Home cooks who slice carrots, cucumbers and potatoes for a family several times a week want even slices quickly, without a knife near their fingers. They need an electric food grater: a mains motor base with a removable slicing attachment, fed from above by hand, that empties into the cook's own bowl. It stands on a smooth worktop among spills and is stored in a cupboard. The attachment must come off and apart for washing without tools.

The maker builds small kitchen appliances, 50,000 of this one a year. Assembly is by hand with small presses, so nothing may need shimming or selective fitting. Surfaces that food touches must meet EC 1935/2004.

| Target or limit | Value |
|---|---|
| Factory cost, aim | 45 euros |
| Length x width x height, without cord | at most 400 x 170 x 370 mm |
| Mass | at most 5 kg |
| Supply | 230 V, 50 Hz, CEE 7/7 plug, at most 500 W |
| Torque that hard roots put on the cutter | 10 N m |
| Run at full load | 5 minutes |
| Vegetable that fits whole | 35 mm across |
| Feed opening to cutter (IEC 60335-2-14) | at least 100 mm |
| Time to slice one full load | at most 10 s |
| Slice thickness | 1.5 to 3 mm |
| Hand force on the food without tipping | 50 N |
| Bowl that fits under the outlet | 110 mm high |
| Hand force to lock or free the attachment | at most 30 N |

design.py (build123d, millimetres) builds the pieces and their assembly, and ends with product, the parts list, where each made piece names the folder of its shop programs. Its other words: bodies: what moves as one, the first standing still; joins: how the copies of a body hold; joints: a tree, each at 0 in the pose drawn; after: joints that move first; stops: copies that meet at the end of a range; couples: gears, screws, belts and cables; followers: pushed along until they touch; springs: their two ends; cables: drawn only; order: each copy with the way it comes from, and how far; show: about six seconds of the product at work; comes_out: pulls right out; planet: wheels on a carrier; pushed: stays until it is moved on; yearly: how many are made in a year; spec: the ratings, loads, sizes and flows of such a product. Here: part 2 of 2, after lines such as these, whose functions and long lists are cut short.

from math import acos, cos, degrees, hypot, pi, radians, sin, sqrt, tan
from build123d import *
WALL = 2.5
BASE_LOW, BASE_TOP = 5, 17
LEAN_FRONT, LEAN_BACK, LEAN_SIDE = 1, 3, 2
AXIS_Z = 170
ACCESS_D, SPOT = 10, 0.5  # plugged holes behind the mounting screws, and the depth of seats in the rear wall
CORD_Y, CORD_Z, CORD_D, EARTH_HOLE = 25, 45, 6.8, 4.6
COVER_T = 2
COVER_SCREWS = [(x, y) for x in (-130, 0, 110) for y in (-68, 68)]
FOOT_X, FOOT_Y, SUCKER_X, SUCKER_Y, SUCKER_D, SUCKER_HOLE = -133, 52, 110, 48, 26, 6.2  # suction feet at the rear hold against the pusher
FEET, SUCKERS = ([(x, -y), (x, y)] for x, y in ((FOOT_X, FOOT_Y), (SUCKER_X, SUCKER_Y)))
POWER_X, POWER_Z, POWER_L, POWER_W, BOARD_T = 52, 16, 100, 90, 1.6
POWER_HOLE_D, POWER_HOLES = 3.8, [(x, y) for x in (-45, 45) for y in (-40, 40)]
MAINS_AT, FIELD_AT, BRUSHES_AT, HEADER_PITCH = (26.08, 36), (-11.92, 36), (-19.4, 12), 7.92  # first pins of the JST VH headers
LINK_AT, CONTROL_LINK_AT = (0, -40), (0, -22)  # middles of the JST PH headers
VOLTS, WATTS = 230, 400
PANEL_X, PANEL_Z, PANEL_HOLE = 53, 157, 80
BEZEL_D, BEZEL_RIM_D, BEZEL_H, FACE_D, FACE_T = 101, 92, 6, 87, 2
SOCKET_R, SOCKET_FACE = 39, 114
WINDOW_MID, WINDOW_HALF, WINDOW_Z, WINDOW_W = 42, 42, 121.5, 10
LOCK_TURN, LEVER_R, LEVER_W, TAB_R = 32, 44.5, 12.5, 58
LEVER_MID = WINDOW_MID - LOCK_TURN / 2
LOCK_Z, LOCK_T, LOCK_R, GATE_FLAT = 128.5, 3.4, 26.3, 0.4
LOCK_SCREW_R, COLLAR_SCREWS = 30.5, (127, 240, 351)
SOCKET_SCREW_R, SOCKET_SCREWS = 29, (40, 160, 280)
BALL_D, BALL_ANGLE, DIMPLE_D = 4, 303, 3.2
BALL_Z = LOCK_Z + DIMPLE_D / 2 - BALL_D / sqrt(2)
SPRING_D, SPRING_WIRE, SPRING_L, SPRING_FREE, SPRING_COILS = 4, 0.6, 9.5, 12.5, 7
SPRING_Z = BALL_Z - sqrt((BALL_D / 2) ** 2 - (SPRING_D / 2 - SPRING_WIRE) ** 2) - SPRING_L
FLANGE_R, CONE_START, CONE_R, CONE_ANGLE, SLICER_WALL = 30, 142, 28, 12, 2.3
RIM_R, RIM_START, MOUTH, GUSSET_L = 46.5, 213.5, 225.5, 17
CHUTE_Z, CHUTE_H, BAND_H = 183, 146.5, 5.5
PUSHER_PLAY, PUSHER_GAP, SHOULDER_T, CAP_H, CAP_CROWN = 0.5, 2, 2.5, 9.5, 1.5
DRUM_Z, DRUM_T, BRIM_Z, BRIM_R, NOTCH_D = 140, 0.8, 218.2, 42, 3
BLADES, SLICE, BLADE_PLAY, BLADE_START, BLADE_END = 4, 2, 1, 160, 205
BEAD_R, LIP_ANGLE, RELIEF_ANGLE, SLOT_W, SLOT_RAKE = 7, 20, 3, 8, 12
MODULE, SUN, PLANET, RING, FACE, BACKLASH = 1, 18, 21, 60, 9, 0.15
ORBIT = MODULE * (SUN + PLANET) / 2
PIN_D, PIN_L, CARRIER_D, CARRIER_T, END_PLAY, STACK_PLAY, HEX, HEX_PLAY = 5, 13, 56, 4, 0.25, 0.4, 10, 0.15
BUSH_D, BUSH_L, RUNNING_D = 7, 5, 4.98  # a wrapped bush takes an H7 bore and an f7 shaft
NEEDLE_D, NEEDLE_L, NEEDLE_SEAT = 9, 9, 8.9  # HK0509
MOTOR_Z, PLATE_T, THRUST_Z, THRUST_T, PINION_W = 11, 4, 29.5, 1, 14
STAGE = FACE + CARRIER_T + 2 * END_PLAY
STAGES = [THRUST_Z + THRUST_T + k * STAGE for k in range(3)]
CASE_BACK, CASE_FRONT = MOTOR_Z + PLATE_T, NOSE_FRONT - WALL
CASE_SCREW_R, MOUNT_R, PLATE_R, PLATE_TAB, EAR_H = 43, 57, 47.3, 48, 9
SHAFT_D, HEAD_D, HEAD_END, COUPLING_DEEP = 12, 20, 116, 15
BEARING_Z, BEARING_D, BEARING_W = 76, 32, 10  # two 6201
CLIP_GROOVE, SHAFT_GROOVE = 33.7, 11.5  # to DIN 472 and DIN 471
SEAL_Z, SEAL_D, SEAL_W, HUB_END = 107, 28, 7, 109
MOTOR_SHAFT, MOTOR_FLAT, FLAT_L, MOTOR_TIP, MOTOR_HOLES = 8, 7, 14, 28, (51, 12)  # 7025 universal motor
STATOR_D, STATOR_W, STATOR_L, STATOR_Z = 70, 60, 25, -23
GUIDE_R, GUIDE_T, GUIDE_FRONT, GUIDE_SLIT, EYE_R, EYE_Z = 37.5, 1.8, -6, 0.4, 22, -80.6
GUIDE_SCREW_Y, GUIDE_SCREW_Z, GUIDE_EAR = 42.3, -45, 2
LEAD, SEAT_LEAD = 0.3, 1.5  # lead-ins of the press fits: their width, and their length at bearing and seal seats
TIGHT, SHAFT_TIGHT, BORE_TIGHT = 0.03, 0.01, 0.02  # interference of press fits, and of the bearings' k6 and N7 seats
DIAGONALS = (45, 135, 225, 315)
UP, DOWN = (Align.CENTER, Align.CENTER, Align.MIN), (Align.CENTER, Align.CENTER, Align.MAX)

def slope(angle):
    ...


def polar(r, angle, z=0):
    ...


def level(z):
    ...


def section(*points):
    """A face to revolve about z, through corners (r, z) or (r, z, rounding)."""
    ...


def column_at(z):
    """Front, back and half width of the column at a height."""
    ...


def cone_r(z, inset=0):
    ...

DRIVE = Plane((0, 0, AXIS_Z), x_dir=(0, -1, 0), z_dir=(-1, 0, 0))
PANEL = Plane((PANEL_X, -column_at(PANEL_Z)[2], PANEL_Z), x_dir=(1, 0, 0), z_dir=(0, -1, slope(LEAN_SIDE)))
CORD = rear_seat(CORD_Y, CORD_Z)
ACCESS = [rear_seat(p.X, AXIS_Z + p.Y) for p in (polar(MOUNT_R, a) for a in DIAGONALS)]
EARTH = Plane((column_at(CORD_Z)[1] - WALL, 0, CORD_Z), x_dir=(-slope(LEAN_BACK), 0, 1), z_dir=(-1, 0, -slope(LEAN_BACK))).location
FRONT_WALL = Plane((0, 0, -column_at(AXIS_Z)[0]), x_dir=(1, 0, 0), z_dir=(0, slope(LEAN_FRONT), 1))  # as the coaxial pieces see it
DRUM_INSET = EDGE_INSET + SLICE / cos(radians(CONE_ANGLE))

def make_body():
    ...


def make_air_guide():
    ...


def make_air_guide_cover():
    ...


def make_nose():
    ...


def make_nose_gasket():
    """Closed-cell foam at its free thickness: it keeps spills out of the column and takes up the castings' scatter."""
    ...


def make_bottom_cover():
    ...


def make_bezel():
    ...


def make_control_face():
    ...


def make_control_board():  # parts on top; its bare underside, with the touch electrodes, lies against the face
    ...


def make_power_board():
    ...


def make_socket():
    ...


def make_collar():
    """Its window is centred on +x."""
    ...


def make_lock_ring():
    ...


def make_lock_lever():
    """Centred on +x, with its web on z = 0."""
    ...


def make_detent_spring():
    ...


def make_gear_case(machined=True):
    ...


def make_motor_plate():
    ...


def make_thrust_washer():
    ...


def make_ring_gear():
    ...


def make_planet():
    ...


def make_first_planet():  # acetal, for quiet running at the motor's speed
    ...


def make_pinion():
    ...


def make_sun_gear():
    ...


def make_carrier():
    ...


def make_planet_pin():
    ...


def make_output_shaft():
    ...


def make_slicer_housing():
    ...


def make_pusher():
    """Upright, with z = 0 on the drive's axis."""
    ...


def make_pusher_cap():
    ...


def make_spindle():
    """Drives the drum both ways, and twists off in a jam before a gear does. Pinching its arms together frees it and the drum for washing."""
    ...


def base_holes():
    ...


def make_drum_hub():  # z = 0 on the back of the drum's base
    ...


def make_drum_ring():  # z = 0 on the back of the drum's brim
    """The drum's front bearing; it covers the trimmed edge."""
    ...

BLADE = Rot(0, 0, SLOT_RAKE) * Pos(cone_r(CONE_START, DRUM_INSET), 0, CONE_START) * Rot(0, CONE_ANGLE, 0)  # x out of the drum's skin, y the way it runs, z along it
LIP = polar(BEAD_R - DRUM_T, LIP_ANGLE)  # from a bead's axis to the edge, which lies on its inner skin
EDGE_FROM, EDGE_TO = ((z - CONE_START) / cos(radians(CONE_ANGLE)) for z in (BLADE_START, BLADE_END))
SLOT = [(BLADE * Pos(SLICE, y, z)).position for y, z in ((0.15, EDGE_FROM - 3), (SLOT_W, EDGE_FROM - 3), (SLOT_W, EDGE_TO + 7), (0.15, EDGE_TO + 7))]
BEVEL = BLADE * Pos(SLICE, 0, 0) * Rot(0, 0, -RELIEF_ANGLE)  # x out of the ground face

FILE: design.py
def drum_form(inset):
    """What the drum's outer skin encloses, or with an inset its inner one: a cone with a brim and four beads."""
    skin, brim = DRUM_INSET + inset / cos(radians(CONE_ANGLE)), BRIM_Z + inset
    stations = ((10 * slope(25), EDGE_FROM - 10), (0, EDGE_FROM), (0, EDGE_TO), (18 * slope(10), EDGE_TO + 18))
    bead = Solid.make_loft([Wire.make_circle(BEAD_R - inset, Plane((SLICE - LIP.X - sunk, LIP.Y, z), x_dir=(-1, 0, 0), z_dir=(0, 0, 1))) for sunk, z in stations], ruled=True)
    with BuildPart() as form:
        revolve(section((0, DRUM_Z + inset), (cone_r(DRUM_Z + inset, skin), DRUM_Z + inset, 3 - inset), (cone_r(brim, skin), brim, 2 + inset),
                        (RIM_R + 5, brim), (RIM_R + 5, brim + 10), (0, brim + 10)), Axis.Z)
        with PolarLocations(0, BLADES):
            add(BLADE * bead)
    return form.part

def make_drum():
    with BuildPart() as drum:
        add(drum_form(0))
        add(drum_form(DRUM_T), mode=Mode.SUBTRACT)
        with BuildSketch():
            Circle(BRIM_R)
            with PolarLocations(BRIM_R + 0.3, BLADES, SLOT_RAKE + 45):
                Circle(NOTCH_D / 2, mode=Mode.SUBTRACT)
        extrude(amount=MOUTH, mode=Mode.INTERSECT)
        with PolarLocations(0, BLADES):  # each slot takes the front of a bead and leaves a raised lip
            add(Solid.extrude(Face(Wire.make_polygon(SLOT)).translate((3, 0, 0)), (-10, 0, 0)), mode=Mode.SUBTRACT)
        with BuildSketch(level(DRUM_Z)):
            add(base_holes())
        extrude(amount=DRUM_T, mode=Mode.SUBTRACT)
        with PolarLocations(0, BLADES), Locations(BEVEL * Pos(0, -2, EDGE_FROM - 5)):  # the lips are ground right through, to an edge
            Box(2, 6, EDGE_TO - EDGE_FROM + 13, align=(Align.MIN, Align.CENTER, Align.MIN), mode=Mode.SUBTRACT)
    return drum.part


# Bought parts


def make_screw(d, length):  # ISO 4762
    with BuildPart() as screw:
        Cylinder(0.875 * d, d, align=UP)
        Cylinder(d / 2, length, align=DOWN)
        chamfer([screw.edges().sort_by(Axis.Z)[k] for k in (0, -1)], 0.4)
        with BuildSketch(level(d)):
            RegularPolygon(0.375 * d, 6, major_radius=False)
        extrude(amount=-0.55 * d, mode=Mode.SUBTRACT)
    return screw.part


def make_tapping_screw(d, length):
    head, high = 0.945 * d, 0.83 * d
    with BuildPart() as screw:
        revolve(section((0, -length), (0.1 * d, -length), (d / 2, 0.8 * d - length), (d / 2, 0), (head, 0), (head, high, 0.4 * d), (0, high)), Axis.Z)
        with Locations((0, 0, high)), PolarLocations(0, 2, 0, 180):
            Box(d, 0.2 * d, high, mode=Mode.SUBTRACT)
    return screw.part


def make_ring(bore, outside, width):
    with BuildPart() as ring:
        Cylinder(outside / 2, width, align=UP)
        Hole(bore / 2)
    return ring.part


def make_bearing_ring(bore, outside, ball, mode):  # the row of balls is drawn as part of the outer ring
    with BuildPart() as ring:
        add(make_ring(bore, outside, BEARING_W))
        with Locations((0, 0, BEARING_W / 2)):
            Torus((SHAFT_D + BEARING_D) / 4, ball / 2, mode=mode)
    return ring.part


def make_nut():  # ISO 4032 M4
    with BuildPart() as nut:
        with BuildSketch():
            RegularPolygon(3.5, 6, major_radius=False)
            Circle(2, mode=Mode.SUBTRACT)
        extrude(amount=3.2)
    return nut.part


def make_needle_cup():
    with BuildPart() as cup:
        Cylinder(NEEDLE_D / 2, NEEDLE_L)
        fillet(cup.edges().filter_by(GeomType.CIRCLE), 0.4)
        Cylinder(NEEDLE_D / 2 - 0.5, NEEDLE_L - 1, mode=Mode.SUBTRACT)
        Hole(PIN_D / 2 + 0.3)
    return cup.part


def make_needles():
    with BuildPart() as needles:
        Cylinder(PIN_D / 2 + 1.1, NEEDLE_L - 1.2)
        Hole(PIN_D / 2 + 0.45)
        with PolarLocations(PIN_D / 2 + 0.75, 10):
            Cylinder(0.74, NEEDLE_L - 2.2)
    return needles.part


def make_seal():
    r, out = HEAD_D / 2, SEAL_D / 2
    with BuildPart() as seal:
        revolve(section((out - 0.4, 0), (out, 0.7), (out, SEAL_W - 0.7), (out - 0.4, SEAL_W), (out - 1.1, SEAL_W), (out - 1.2, 2), (r + 1.7, 2),
                        (r + 2, SEAL_W - 0.4), (r + 1.2, SEAL_W - 0.4), (r, 5), (r + 1, 2), (r + 1.1, 0)), Axis.Z)
    return seal.part


def make_circlip(inner, outer, offset, gap, thickness):
    """An open ring that thins toward its gap: the bore is off centre on a bore ring, the rim on a shaft ring."""
    with BuildPart() as clip:
        with BuildSketch():
            with Locations((max(offset, 0), 0)):
                Circle(outer / 2)
            with Locations((min(offset, 0), 0)):
                Circle(inner / 2, mode=Mode.SUBTRACT)
            Rectangle(outer, gap, align=(Align.MAX, Align.CENTER), mode=Mode.SUBTRACT)
        extrude(amount=thickness)
    return clip.part


def make_foot():
    with BuildPart() as foot:
        Cone(8.4, 10, BASE_LOW, align=DOWN)
    return foot.part


def make_suction_foot():
    neck, rim = SUCKER_HOLE / 2 - 0.1, SUCKER_D / 2
    with BuildPart() as foot:
        revolve(section((0, COVER_T + 3), (neck - 0.5, COVER_T + 3), (neck + 1.5, COVER_T), (neck, COVER_T), (neck, 0), (neck + 3, 0), (neck + 3.5, -1.5),
                        (rim, 0.6 - BASE_LOW), (rim, -BASE_LOW), (rim - 2, -BASE_LOW), (neck, -3), (0, -3)), Axis.Z)
    return foot.part


def make_motor_bridges():
    with BuildPart() as bridges:
        with Locations((0, 0, -2.5), (0, 0, -83.5)):
            Box(60, 21, 5)
        for z, length in ((-11.5, 23), (-67, 38)):
            with Locations((-25.5, 0, z), (25.5, 0, z)):
                Box(9, 21, length)
        with Locations((0, 0, -4), (0, 0, -88)):
            Cylinder(10.5, 8)
        with Locations((0, 0, -83.5)):
            Box(16, 63, 5)
        with Locations((0, 23, -74), (0, -23, -74)):  # brush holders
            Box(11, 20, 14)
        with GridLocations(*MOTOR_HOLES, 2, 2):
            Cylinder(2, 20, mode=Mode.SUBTRACT)
        Hole(MOTOR_SHAFT / 2 + 0.1)
    return bridges.part


def make_motor_coils():
    with BuildPart() as coils:
        with BuildSketch(level(-62)):
            Circle(29.4)
            Circle(21, mode=Mode.SUBTRACT)
            Rectangle(70, 23, mode=Mode.SUBTRACT)
        extrude(amount=53)
        with Locations((0, 0, -35.5)):
            Box(28, 70, 25, mode=Mode.SUBTRACT)
    return coils.part


def make_motor_stator():
    with BuildPart() as stator:
        with BuildSketch(level(STATOR_Z)):
            Circle(STATOR_D / 2)
            Rectangle(STATOR_W, STATOR_D, mode=Mode.INTERSECT)
            Circle(19, mode=Mode.SUBTRACT)
        extrude(amount=-STATOR_L)
        add(make_motor_coils(), mode=Mode.SUBTRACT)
    return stator.part


def make_motor_rotor():
    with BuildPart() as rotor:
        for r, low, high in ((MOTOR_SHAFT / 2, -106, MOTOR_TIP), (18.5, -48, -23), (16, -57, -14), (12, -80, -64), (8, -104.5, -93.5), (29.4, -104.5, -103)):
            with Locations((0, 0, low)):  # shaft, stack, winding, commutator, fan hub and disc
                Cylinder(r, high - low, align=UP)
        with Locations((0, 0, -99)), PolarLocations(16.8, 9):
            Box(25, 1.5, 10)
        with Locations((MOTOR_FLAT, 0, MOTOR_TIP)):
            Box(MOTOR_SHAFT, MOTOR_SHAFT, FLAT_L, align=DOWN, mode=Mode.SUBTRACT)
    return rotor.part


def make_earth_lug():
    with BuildPart() as lug:
        with BuildSketch():
            Circle(4)
            Rectangle(7, 2.8, align=(Align.MIN, Align.CENTER))
            Circle(2.15, mode=Mode.SUBTRACT)
        extrude(amount=0.75)
        with BuildSketch(Plane.YZ.offset(6.2)), Locations((0, 1.65)):
            Circle(2.15)
            Circle(0.9, mode=Mode.SUBTRACT)
        extrude(amount=10.8)
    return lug.part


def make_strain_relief():
    with BuildPart() as bushing:
        revolve(section((CORD_D / 2, -9.6), (5.1, -9.6), (6.5, -2.5), (5.9, -2.5), (5.9, 0), (CORD_D / 2, 0)), Axis.Z)
        Box(15, 10.6, 20, mode=Mode.INTERSECT)
        with BuildSketch():
            Circle(7.5)
            Rectangle(15, 13.2, mode=Mode.INTERSECT)
            Circle(CORD_D / 2, mode=Mode.SUBTRACT)
        extrude(amount=6.4)
    return bushing.part


def make_hole_plug():
    r = ACCESS_D / 2 - 0.05
    with BuildPart() as plug:
        revolve(section((0, 1.5), (6.5, 1.5, 0.5), (6.5, 0), (r, 0), (r, -2.3), (r + 0.35, -3.8), (r - 0.5, -9), (r - 1.05, -9), (r - 1.05, 0), (0, 0)), Axis.Z)
        with Locations((0, 0, -0.8)), PolarLocations(0, 2, 0, 180):
            Box(13, 1.4, 9, align=DOWN, mode=Mode.SUBTRACT)
    return plug.part


def make_plug():  # CEE 7/7
    with BuildPart() as plug:
        revolve(section((0, 0), (18.4, 0), (18.4, 17.5), (19.75, 17.5), (19.75, 21.5), (10, 38), (6.4, 38), (4.6, 62), (0, 62)), Axis.Z)
        with GridLocations(19, 0, 2, 1):
            Cylinder(2.4, 19, align=DOWN)
        with GridLocations(0, 38.4, 1, 2):
            Box(9, 8, 17.5, align=UP, mode=Mode.SUBTRACT)
    return plug.part


def on_axis(z=0, r=0, angle=0):
    """A place about the drive's axis, turned by its angle."""
    return DRIVE.location * Rot(0, 0, angle) * Pos(r, 0, z)


BACKWARD = Rot(180, 0, 0)
PLANET_ANGLES = (0, 120, 240)
SIDE = PANEL.location
CHUTE = Pos(-CHUTE_Z, 0, AXIS_Z)
LUG = EARTH * Pos(0, 0, 0.9)
POWER = Pos(POWER_X, 0, POWER_Z)
CONTROL = SIDE * Pos(0, 0, BEZEL_H - FACE_T) * Rot(0, 180, 0)
PLUG = Pos(190, 170, 19.75) * Rot(90, 0, 0)
COLUMN_SEAT = -column_at(AXIS_Z)[0] - WALL - 0.06
MOUNTS = [on_axis(COLUMN_SEAT - polar(MOUNT_R, a).Y * slope(LEAN_FRONT), MOUNT_R, a) * BACKWARD for a in DIAGONALS]

if __name__ == "__main__":
    screw, small_screw, cover_screw = make_screw(4, 12), make_tapping_screw(2.9, 9.5), make_tapping_screw(3.5, 9.5)
    ring_gear, first_planet, planet, sun_gear, carrier, pin = make_ring_gear(), make_first_planet(), make_planet(), make_sun_gear(), make_carrier(), make_planet_pin()
    bush = make_ring(PIN_D + 0.02, BUSH_D + TIGHT, BUSH_L)  # sold oversize
    inner_ring, outer_ring = make_bearing_ring(SHAFT_D, 18.4, 6.06, Mode.SUBTRACT), make_bearing_ring(18.6, BEARING_D, 6, Mode.ADD)
    needle_cup, needles, foot, suction_foot = make_needle_cup(), make_needles(), make_foot(), make_suction_foot()
    assembly = Compound(children=[
        make_body(),  # Body-1
        on_axis() * make_nose(),  # Nose-1
        on_axis() * FRONT_WALL.location * make_nose_gasket(),  # Nose gasket-1
        Pos(0, 0, BASE_LOW) * make_bottom_cover(),  # Bottom cover-1
        *[Pos(x, y, BASE_LOW) * BACKWARD * cover_screw for x, y in COVER_SCREWS],  # Cover screw
        *[Pos(x, y, BASE_LOW) * foot for x, y in FEET],  # Foot
        *[Pos(x, y, BASE_LOW) * suction_foot for x, y in SUCKERS],  # Suction foot
        POWER * make_power_board(),  # Power board-1
        *[POWER * Pos(x, y, BOARD_T) * cover_screw for x, y in POWER_HOLES],  # Board screw
        SIDE * make_bezel(),  # Bezel-1
        CONTROL * make_control_board(),  # Control board-1

        SIDE * Pos(0, 0, BEZEL_H - FACE_T) * make_control_face(),  # Control face-1
        CORD * make_strain_relief(),  # Strain relief-1
        PLUG * make_plug(),  # Mains plug-1
        LUG * make_earth_lug(),  # Earth lug-1
        *[place * make_ring(4.1, 7.6, 0.9) for place in (*MOUNTS, EARTH)],  # Lock washer
        EARTH * Pos(0, 0, -WALL) * BACKWARD * make_screw(4, 10),  # Earth screw-1
        LUG * Pos(0, 0, 0.75) * make_nut(),  # Earth nut-1
        on_axis(MOTOR_Z) * make_motor_bridges(),  # Motor bridges-1
        on_axis(MOTOR_Z) * make_motor_stator(),  # Motor stator-1
        on_axis(MOTOR_Z) * make_motor_coils(),  # Motor coils-1
        on_axis(MOTOR_Z) * make_motor_rotor(),  # Motor rotor-1
        on_axis() * make_motor_plate(),  # Motor plate-1
        *[on_axis(CASE_BACK) * place * screw for place in GridLocations(*MOTOR_HOLES, 2, 2)],  # Thread-locked motor screw
        *[place * Pos(0, 0, 0.9) * make_screw(4, 10) for place in MOUNTS],  # Mounting screw
        *[place * make_hole_plug() for place in ACCESS],  # Hole plug
        on_axis() * make_air_guide(),  # Air guide-1
        on_axis(angle=180) * make_air_guide_cover(),  # Air guide cover-1
        *[on_axis() * Pos(-GUIDE_SLIT / 2 - GUIDE_EAR, y, GUIDE_SCREW_Z) * Rot(0, -90, 0) * small_screw for y in (-GUIDE_SCREW_Y, GUIDE_SCREW_Y)],  # Guide screw
        *[on_axis(MOTOR_Z, CASE_SCREW_R, a) * BACKWARD * screw for a in DIAGONALS],  # Thread-locked gearbox screw
        on_axis() * make_gear_case(),  # Gear case-1
        on_axis(MOTOR_Z + MOTOR_TIP - FLAT_L - LEAD) * make_pinion(),  # Pinion-1
        on_axis(THRUST_Z) * make_thrust_washer(),  # Thrust washer-1
        *[on_axis(z) * ring_gear for z in STAGES],  # Ring gear
        *[on_axis(STAGES[0] + END_PLAY, ORBIT, a) * first_planet for a in PLANET_ANGLES],  # First planet
        *[on_axis(STAGES[0] + END_PLAY + FACE / 2, ORBIT, a) * needle_cup for a in PLANET_ANGLES],  # Needle bearing cup
        *[on_axis(STAGES[0] + END_PLAY + FACE / 2, ORBIT, a) * needles for a in PLANET_ANGLES],  # Needle bearing needles
        *[on_axis(z + END_PLAY, ORBIT, a) * planet for z in STAGES[1:] for a in PLANET_ANGLES],  # Planet
        *[on_axis(z + STAGE - CARRIER_T) * carrier for z in STAGES],  # Carrier
        *[on_axis(z + STAGE - PIN_L, ORBIT, a) * pin for z in STAGES for a in PLANET_ANGLES],  # Planet pin
        *[on_axis(z) * sun_gear for z in STAGES[1:]],  # Sun gear
        *[on_axis(z + END_PLAY + (FACE - BUSH_L) / 2, ORBIT, a) * bush for z in STAGES[1:] for a in PLANET_ANGLES],  # Planet bush
        *[on_axis(z + (FACE - BUSH_L) / 2) * bush for z in STAGES[1:]],  # Sun bush
        on_axis() * make_output_shaft(),  # Output shaft-1
        *[on_axis(BEARING_Z + k * BEARING_W) * inner_ring for k in range(2)],  # Bearing inner ring
        *[on_axis(BEARING_Z + k * BEARING_W) * outer_ring for k in range(2)],  # Bearing outer ring
        on_axis(BEARING_Z - 1.2) * make_circlip(28.6, CLIP_GROOVE, -0.6, 6.6, 1.2),  # Bore circlip-1
        on_axis(BEARING_Z - 1) * make_circlip(SHAFT_GROOVE, 14.4, 0.4, 3.3, 1),  # Shaft circlip-1
        on_axis(SEAL_Z) * BACKWARD * make_seal(),  # Shaft seal-1
        on_axis() * make_socket(),  # Socket-1
        *[on_axis(CASE_FRONT - 3, SOCKET_SCREW_R, a) * BACKWARD * screw for a in SOCKET_SCREWS],  # Thread-locked socket screw
        on_axis(angle=WINDOW_MID) * make_collar(),  # Collar-1
        *[on_axis(SOCKET_FACE - WALL, LOCK_SCREW_R, a) * BACKWARD * small_screw for a in COLLAR_SCREWS],  # Collar screw
        on_axis() * make_lock_ring(),  # Lock ring-1
        on_axis(WINDOW_Z, angle=LEVER_MID) * make_lock_lever(),  # Lock lever-1
        on_axis(WINDOW_Z - 1.25, LOCK_SCREW_R, LEVER_MID) * BACKWARD * small_screw,  # Lever screw-1
        on_axis(BALL_Z, LOCK_SCREW_R, BALL_ANGLE) * Sphere(BALL_D / 2),  # Detent ball-1
        on_axis(SPRING_Z, LOCK_SCREW_R, BALL_ANGLE) * make_detent_spring(),  # Detent spring-1
        on_axis() * make_slicer_housing(),  # Slicer housing-1
        on_axis() * make_spindle(),  # Spindle-1
        on_axis() * make_drum(),  # Slicing drum-1
        on_axis(DRUM_Z) * make_drum_hub(),  # Drum hub-1
        on_axis(BRIM_Z) * make_drum_ring(),  # Drum ring-1
        CHUTE * make_pusher(),  # Pusher-1
        CHUTE * Pos(0, 0, CHUTE_H + SHOULDER_T) * make_pusher_cap(),  # Pusher cap-1
    ])


def at(place, *point):
    return [round(v, 2) for v in (place * Pos(*point)).position]


def copies(name, first, last=None):
    return [f"{name}-{k}" for k in range(*((first, last + 1) if last else (1, first + 1)))]


def made(folder, material, finish):
    return {"folder": folder, "material": material, "finish": finish}


def put(names, way=None, travel=0, **words):
    return {"put": names if isinstance(names, list) else [names], **({"from": way, "travel": travel} if way else {}), **words}


def hinge(name, moves, on="frame", r=0, angle=0, **words):
    return {"name": name, "type": "hinge", "on": on, "moves": moves, "at": at(on_axis(0, r, angle), 0, 0, 0), "axis": FRONT, **words}


def cable(d, colour, *way):
    return {"d": d, "finish": f"{colour} plastic", "through": [["frame", point, heading] for point, heading in way]}


def header(first, pin):
    return at(POWER, first[0] + pin * HEADER_PITCH, first[1], BOARD_T + 8)


HEIGHT = AXIS_Z + CHUTE_H + SHOULDER_T + CAP_H + CAP_CROWN
CORD_END = at(CORD, 0, 0, -14)
FRONT, BACK, ABOVE, BELOW, OUT = [-1, 0, 0], [1, 0, 0], [0, 0, 1], [0, 0, -1], list(PANEL.z_dir)
NEAR, FAR = [0, -1, 0], [0, 1, 0]
SILVER = "#9b9b9d food-grade paint"  # slices fall on the base: a polyester powder certified for food contact, EC 1935/2004
BLACK = "#161616 plastic"
MOTOR = "universal motor 230 V, 400 W, 70 x 25 stator, shaft 8, 15000 rpm, with suppression chokes at the brushes and thermal cut-out 130 C"
NEEDLES = "drawn cup needle bearing HK0509, 5 x 9 x 9"
MOTOR_COPIES = ["Motor bridges-1", "Motor stator-1", "Motor coils-1", "Motor rotor-1"]
TRAIN = ["motor", "first carrier", "second carrier", "output"]
SUNS = ["Pinion-1", "Sun gear-1", "Sun gear-2"]
PLANETS = copies("First planet", 3) + copies("Planet", 6)
BUSHED = {f"{gear}-{k + 1}": [f"{part}-{k + 1}" for part in parts] for gear, count, parts in (
    ("First planet", 3, ["Needle bearing cup", "Needle bearing needles"]), ("Planet", 6, ["Planet bush"]), ("Sun gear", 2, ["Sun bush"])) for k in range(count)}
STEP_DOWN = SUN / (SUN + RING)
CARRIERS = [[f"Carrier-{k + 1}", *copies("Planet pin", 3 * k + 1, 3 * k + 3)] for k in range(3)]

product = {
    "name": "Electric food grater with drum slicer",
    "yearly": 50000,
    "pieces": {
        "Body": made("body", "aluminium A380", SILVER),
        "Nose": made("nose", "aluminium A380", SILVER),
        "Nose gasket": made("nose_gasket", "foam", "black foam"),
        "Socket": made("socket", "aluminium A380", SILVER),
        "Gear case": made("gear_case", "aluminium A380", "aluminium"),
        "Motor plate": made("motor_plate", "aluminium A380", "aluminium"),
        "Collar": made("collar", "zinc", "chrome"),
        "Lock ring": made("lock_ring", "zinc", "nickel"),
        "Lock lever": made("lock_lever", "zinc", "chrome"),
        "Detent spring": made("detent_spring", "stainless steel 304", "stainless steel"),
        "Bottom cover": made("bottom_cover", "ABS V0", BLACK),
        "Air guide": made("air_guide", "PA6-GF30 V0", BLACK),
        "Air guide cover": made("air_guide_cover", "PA6-GF30 V0", BLACK),
        "Bezel": made("bezel", "PC-ABS V0", BLACK),
        "Control face": made("control_face", "PC V0", "#202022 plastic"),
        "Control board": made("control_board", "FR4", "black"),
        "Power board": made("power_board", "FR4", "green"),
        "Pinion": made("pinion", "alloy steel 42CrMo4", "phosphated steel"),
        "Thrust washer": made("thrust_washer", "stainless spring steel 301", "stainless steel"),
        "Ring gear": made("ring_gear", "PA6-GF30", "#4a4a48 plastic"),
        "First planet": made("first_planet", "acetal (POM)", "white plastic"),
        "Planet": made("planet", "case-hardening steel 16MnCr5", "phosphated steel"),
        "Sun gear": made("sun_gear", "case-hardening steel 16MnCr5", "phosphated steel"),
        "Carrier": made("carrier", "steel C45", "phosphated steel"),
        "Planet pin": made("planet_pin", "bearing steel 100Cr6", "ground steel"),
        "Output shaft": made("output_shaft", "stainless steel 420", "stainless steel"),
        "Slicer housing": made("slicer_housing", "ABS", BLACK),
        "Spindle": made("spindle", "acetal (POM)", BLACK),
        "Slicing drum": made("drum", "stainless steel 304", "blackened steel"),
        "Drum hub": made("drum_hub", "acetal (POM)", BLACK),
        "Drum ring": made("drum_ring", "acetal (POM)", BLACK),
        "Pusher": made("pusher", "PP", BLACK),
        "Pusher cap": made("pusher_cap", "PP", BLACK),
        "Motor bridges": {"bought": MOTOR, "material": "aluminium", "finish": "aluminium", "grams": 107, "threads": [
            {"male": False, "d": 4, "pitch": 0.7, "from": at(p, 0, 0, 0), "to": at(p, 0, 0, -10)} for p in GridLocations(*MOTOR_HOLES, 2, 2)]},
        "Motor stator": {"bought": MOTOR, "material": "silicon steel", "finish": "grey steel", "grams": 271},
        "Motor coils": {"bought": MOTOR, "material": "copper", "finish": "copper", "grams": 114},
        "Motor rotor": {"bought": MOTOR, "material": "steel", "finish": "steel", "grams": 328},
        **{f"Thread-locked {name} screw": {"bought": "ISO4762 M4x12"} for name in ("motor", "gearbox", "socket")},
        **{name: {"bought": "TAPPING 3.5x9.5"} for name in ("Cover screw", "Board screw")},
        **{name: {"bought": "TAPPING 2.9x9.5"} for name in ("Collar screw", "Lever screw", "Guide screw")},
        **{name: {"bought": "BEARING 6201"} for name in ("Bearing inner ring", "Bearing outer ring")},
        **{name: {"bought": "wrapped composite bush 5 x 7 x 5", "material": "mild steel strip with sintered bronze and PTFE lining", "finish": "tin-plated steel", "grams": 0.7}
           for name in ("Planet bush", "Sun bush")},
        "Needle bearing cup": {"bought": NEEDLES, "material": "case-hardened sheet steel", "finish": "bright steel", "grams": 1.1},
        "Needle bearing needles": {"bought": NEEDLES, "material": "bearing steel 100Cr6 needles in a steel cage", "finish": "bright steel", "grams": 0.9},
        "Mounting screw": {"bought": "ISO4762 M4x10"},  # their lock washers bite into bare metal and earth the drive
        "Earth screw": {"bought": "ISO4762 M4x10"},
        "Earth nut": {"bought": "ISO4032 M4"},
        "Hole plug": {"bought": "hole plug 10 mm, flat head 13, panel 0.8 to 3.2", "material": "pa66", "finish": "black plastic", "grams": 0.5},
        "Foot": {"bought": "FOOT 20x5"},
        "Suction foot": {"bought": "suction foot 26 mm with mushroom head, hole 6.2, panel 2, 18 N", "material": "rubber NBR", "finish": "black rubber", "grams": 1.5},
        "Detent ball": {"bought": "BALL 4", "material": "stainless steel", "finish": "stainless steel"},
        "Bore circlip": {"bought": "circlip DIN 472 32x1.2", "material": "spring steel", "finish": "blackened spring steel", "grams": 2.3},
        "Shaft circlip": {"bought": "circlip DIN 471 12x1", "material": "spring steel", "finish": "blackened spring steel", "grams": 0.5},
        "Shaft seal": {"bought": "rotary shaft seal 20 x 28 x 7, type A, nbr", "material": "rubber NBR", "finish": "black rubber", "grams": 4},
        "Earth lug": {"bought": "insulated ring terminal M4 for 0.75 mm2", "material": "copper, tinned", "finish": "tin", "grams": 0.6},
        "Lock washer": {"bought": "spring lock washer M4, DIN 127 B, 4.1 x 7.6 x 0.9", "material": "zinc steel", "finish": "zinc steel", "grams": 0.2},
        "Strain relief": {"bought": "strain relief bushing, hole 12 x 10.8, round cord 6.8", "material": "pa6", "finish": "black plastic", "grams": 1.4},
        "Mains plug": {"bought": "moulded mains plug CEE 7/7 250 V 10 A on a cord 3 x 0.75 mm2", "material": "pvc", "finish": "black plastic", "grams": 140},
    },
    "bodies": {
        "frame": ["Body-1"],
        "motor": ["Motor rotor-1", SUNS[0]],
        "first carrier": [*CARRIERS[0], SUNS[1], "Sun bush-1"],
        "second carrier": [*CARRIERS[1], SUNS[2], "Sun bush-2"],
        "output": [*CARRIERS[2], "Output shaft-1", "Shaft circlip-1", *copies("Bearing inner ring", 2)],
        **{f"planet {k + 1}": [name, *BUSHED[name]] for k, name in enumerate(PLANETS)},
        "slicer": ["Slicer housing-1"],
        "drum": ["Spindle-1", "Drum hub-1", "Slicing drum-1", "Drum ring-1"],
        "lock": ["Lock ring-1", "Lock lever-1", "Lever screw-1"],
        "detent": ["Detent ball-1"],
        "pusher": ["Pusher-1", "Pusher cap-1"],
    },
    "joins": [
        ["Pinion-1", "Motor rotor-1", "press"],
        *[[name, group[0], "press"] for group in CARRIERS for name in group[1:]],
        *[[name, "Gear case-1", "press"] for name in (*copies("Bearing outer ring", 2), "Shaft seal-1")],
        *[[name, "Output shaft-1", "press"] for name in copies("Bearing inner ring", 2)],
        *[[parts[0], gear, "press"] for gear, parts in BUSHED.items()],
        *[[name, "Bottom cover-1", "glue"] for name in copies("Foot", 2)], *[[name, "Bottom cover-1", "snap"] for name in copies("Suction foot", 2)],
        ["Nose gasket-1", "Body-1", "glue"], *[[name, "Motor stator-1", "clamp"] for name in ("Air guide-1", "Air guide cover-1")],
        ["Bore circlip-1", "Gear case-1", "snap"], ["Shaft circlip-1", "Output shaft-1", "snap"],
        *[[name, "Body-1", "snap"] for name in ("Bezel-1", "Strain relief-1", *copies("Hole plug", 4))], ["Pusher cap-1", "Pusher-1", "snap"],
        ["Control face-1", "Bezel-1", "glue"], ["Control board-1", "Control face-1", "glue"],
        ["Drum hub-1", "Slicing drum-1", "overmould"], ["Drum ring-1", "Slicing drum-1", "snap"], ["Spindle-1", "Drum hub-1", "snap"],
    ],
    "joints": [
        *[hinge(name, name) for name in TRAIN],  # the first two carriers run on the output shaft's pilot, not in the frame
        *[hinge(f"planet {k + 1}", f"planet {k + 1}", TRAIN[k // 3 + 1], ORBIT, PLANET_ANGLES[k % 3]) for k in range(9)],
        hinge("lock", "lock", range=[0, LOCK_TURN], holds_by=["Detent ball-1", "Lock ring-1"]),
        {"name": "detent", "type": "slide", "on": "frame", "moves": "detent", "at": at(on_axis(BALL_Z, LOCK_SCREW_R, BALL_ANGLE), 0, 0, 0), "axis": BACK, "range": [0, 0.9]},
        {"name": "attachment", "type": "slide", "on": "frame", "moves": "slicer", "at": [-LOCK_Z, 0, AXIS_Z], "axis": FRONT, "range": [0, 40],
         "comes_out": True, "after": {"lock": LOCK_TURN}},
        hinge("drum", "drum", "slicer"),
        {"name": "feed", "type": "slide", "on": "slicer", "moves": "pusher", "at": at(CHUTE, 0, 0, CHUTE_H), "axis": ABOVE, "range": [0, 125], "comes_out": True},
    ],
    "stops": [
        *[{"joint": "lock", "at": end, "between": ["Lock lever-1", "Collar-1"]} for end in (0, LOCK_TURN)],
        {"joint": "attachment", "at": 0, "between": ["Slicer housing-1", "Collar-1"]},
        {"joint": "feed", "at": 0, "between": ["Pusher-1", "Slicer housing-1"]},
    ],
    "couples": [
        *[{"follows": TRAIN[k + 1], "drive": TRAIN[k], "ratio": STEP_DOWN, "between": [PLANETS[3 * k], SUNS[k]], "planet": True} for k in range(3)],
        *[{"follows": f"planet {k + 1}", "drive": TRAIN[k // 3], "ratio": -STEP_DOWN * RING / PLANET, "between": [name, SUNS[k // 3]], "planet": True}
          for k, name in enumerate(PLANETS)],
    ],
    "followers": [{"joint": "detent", "between": ["Detent ball-1", "Lock ring-1"], "toward": -1},
                  {"joint": "drum", "between": ["Spindle-1", "Output shaft-1"], "pushed": True}],  # a splined coupling: both turn as one
    "springs": [{"copy": "Detent spring-1", "from": ["frame", at(on_axis(SPRING_Z, LOCK_SCREW_R, BALL_ANGLE), 0, 0, 0)],
                 "to": ["detent", at(on_axis(SPRING_Z + SPRING_L, LOCK_SCREW_R, BALL_ANGLE), 0, 0, 0)]}],
    "cables": [  # they end in plugs on the boards' headers, and the white one has seven cores
        cable(CORD_D, "black", (at(PLUG, 0, 0, 62), NEAR), (at(CORD, 0, 0, 12), FRONT), (CORD_END, FRONT)),
        cable(2.2, "blue", (CORD_END, FRONT), (header(MAINS_AT, 0), BELOW)),
        cable(2.2, "brown", (CORD_END, FRONT), (header(MAINS_AT, 1), BELOW)),
        cable(2.2, "green", (CORD_END, FRONT), (at(LUG, 40, 0, 15), BACK), (at(LUG, 17, 0, 1.65), list(-Plane(LUG).x_dir))),
        *[cable(1.8, "red", (header(FIELD_AT, k), ABOVE), *((at(on_axis(), x, y, -2), ABOVE) for y in (-55, -25))) for k, x in enumerate((10, -10))],
        *[cable(1.8, "black", (header(BRUSHES_AT, k), ABOVE), (at(on_axis(), 36 * side, -45, 0), ABOVE), *((at(on_axis(), 33 * side, -12 * side, z), BACK) for z in (GUIDE_FRONT, -50)),
                (at(on_axis(), 5.5 * side, -29 * side, -63), [0, side, 0])) for k, side in enumerate((1, -1))],
        cable(3.5, "white", (at(POWER, *LINK_AT, BOARD_T + 5), ABOVE), ([PANEL_X, -40, 110], ABOVE), (at(CONTROL, *CONTROL_LINK_AT, BOARD_T + 5), OUT)),
    ],
    "spec": {"volts": VOLTS, "watts": WATTS, "size": [None, None, HEIGHT], "grams": 4000,
             "loads": [{"joint": "output", "newton_metres": 12}, {"on": "Pusher cap-1", "newtons": 50, "way": BELOW, "at": [-CHUTE_Z, 0, HEIGHT]}]},
    "order": [
        put("Body-1"), put("Nose gasket-1", FRONT, 10),
        {"group": "lock", "steps": [
            put("Collar-1"), put("Lock ring-1", BACK, 25), put("Lock lever-1", list(Plane(on_axis(angle=LEVER_MID)).x_dir), 20), put("Lever screw-1", BACK, 20)]},
        {"group": "socket", "steps": [
            put("Socket-1"), put("Detent spring-1", FRONT, 20), put("Detent ball-1", FRONT, 10), put("@lock", FRONT, 25), put(copies("Collar screw", 3), BACK, 20)]},
        *[{"group": gear, "steps": [put(gear), put(parts, FRONT, 12)]} for gear, parts in BUSHED.items()],
        *[{"group": f"carrier {k + 1}", "steps": [put(group[0]), put(group[1:], BACK, 15), *([put("@" + SUNS[k + 1], FRONT, 10)] if k < 2 else [])]}
          for k, group in enumerate(CARRIERS)],
        {"group": "motor", "steps": [
            put(MOTOR_COPIES), put("Motor plate-1", FRONT, 40), put(copies("Thread-locked motor screw", 4), FRONT, 30),  # tightened with a centring sleeve on the shaft
            put("Pinion-1", FRONT, 15)]},
        {"group": "shaft", "steps": [  # it stands on its head, and a sleeve presses each bearing on by its inner ring
            put("Output shaft-1"), *[put([f"Bearing inner ring-{k}", f"Bearing outer ring-{k}"], BACK, 60) for k in (2, 1)], put("Shaft circlip-1", BACK, 40)]},
        {"group": "head", "steps": [  # the case stands on its front face, and a sleeve presses the shaft in by the outer rings
            put("Gear case-1"), put("Shaft seal-1", BACK, 100), put("@shaft", BACK, 110), put("Bore circlip-1", BACK, 70),
            put("Nose-1", FRONT, 110), put("@socket", FRONT, 15), put(copies("Thread-locked socket screw", 3), BACK, 110),
            *[step for k in (2, 1, 0) for step in (put(f"Ring gear-{k + 1}", BACK, 70), put(f"@carrier {k + 1}", BACK, 70),
                                                    *(put("@" + name, BACK, 70) for name in PLANETS[3 * k:3 * k + 3]))],
            put("Thrust washer-1", BACK, 30),  # the gears are packed with food-grade grease first
            put("@motor", BACK, 40), put(copies("Thread-locked gearbox screw", 4), BACK, 20),
            put("Air guide-1", NEAR, 45), put("Air guide cover-1", FAR, 45), put(copies("Guide screw", 2), FAR, 15)]},
        *[{"group": f"mount {k}", "steps": [put(f"Mounting screw-{k}"), put(f"Lock washer-{k}", FRONT, 15)]} for k in range(1, 5)],  # on a screw-holding driver
        put("@head", FRONT, 125), *[put(f"@mount {k}", BACK, 135) for k in range(1, 5)], put(copies("Hole plug", 4), BACK, 15),
        put("Strain relief-1", BACK, 15), put("Mains plug-1", ABOVE, 50),
        put("Earth screw-1", list(-Plane(EARTH).z_dir), 15), *[put(name, list(Plane(EARTH).z_dir), 10) for name in ("Lock washer-5", "Earth lug-1", "Earth nut-1")],
        {"group": "control", "steps": [put("Bezel-1"), put("Control board-1", OUT, 10), put("Control face-1", OUT, 10)]},
        put("@control", OUT, 15),
        {"group": "cover", "steps": [put("Bottom cover-1"), put(copies("Suction foot", 2), BELOW, 10), put("Power board-1", ABOVE, 10), put(copies("Board screw", 4), ABOVE, 15)]},
        put("@cover", BELOW, 40), put(copies("Cover screw", 6), BELOW, 15), put(copies("Foot", 2), BELOW, 10),
        {"group": "drum", "steps": [put("Slicing drum-1"), put("Drum hub-1", BACK, 15),  # moulded on, not pushed on
                                    put("Drum ring-1", BACK, 110)]},

        {"group": "slicer", "steps": [put("Slicer housing-1"), put("@drum", FRONT, 110), put("Spindle-1", BACK, 60)]},
        put("@slicer", FRONT, 40),  # with the lock lever up, which is then turned down
        {"group": "pusher", "steps": [put("Pusher-1"), put("Pusher cap-1", ABOVE, 10)]},
        put("@pusher", ABOVE, 130),
    ],
    "show": [
        {"move": {"lock": LOCK_TURN}, "seconds": 0.6}, {"move": {"lock": 0}, "seconds": 0.6}, {"move": {"feed": 90}, "seconds": 1}, {"light": True, "seconds": 0.3},
        {"move": {"motor": 720 / STEP_DOWN ** 3, "feed": 0}, "seconds": 4, "steady": True},
    ],
}
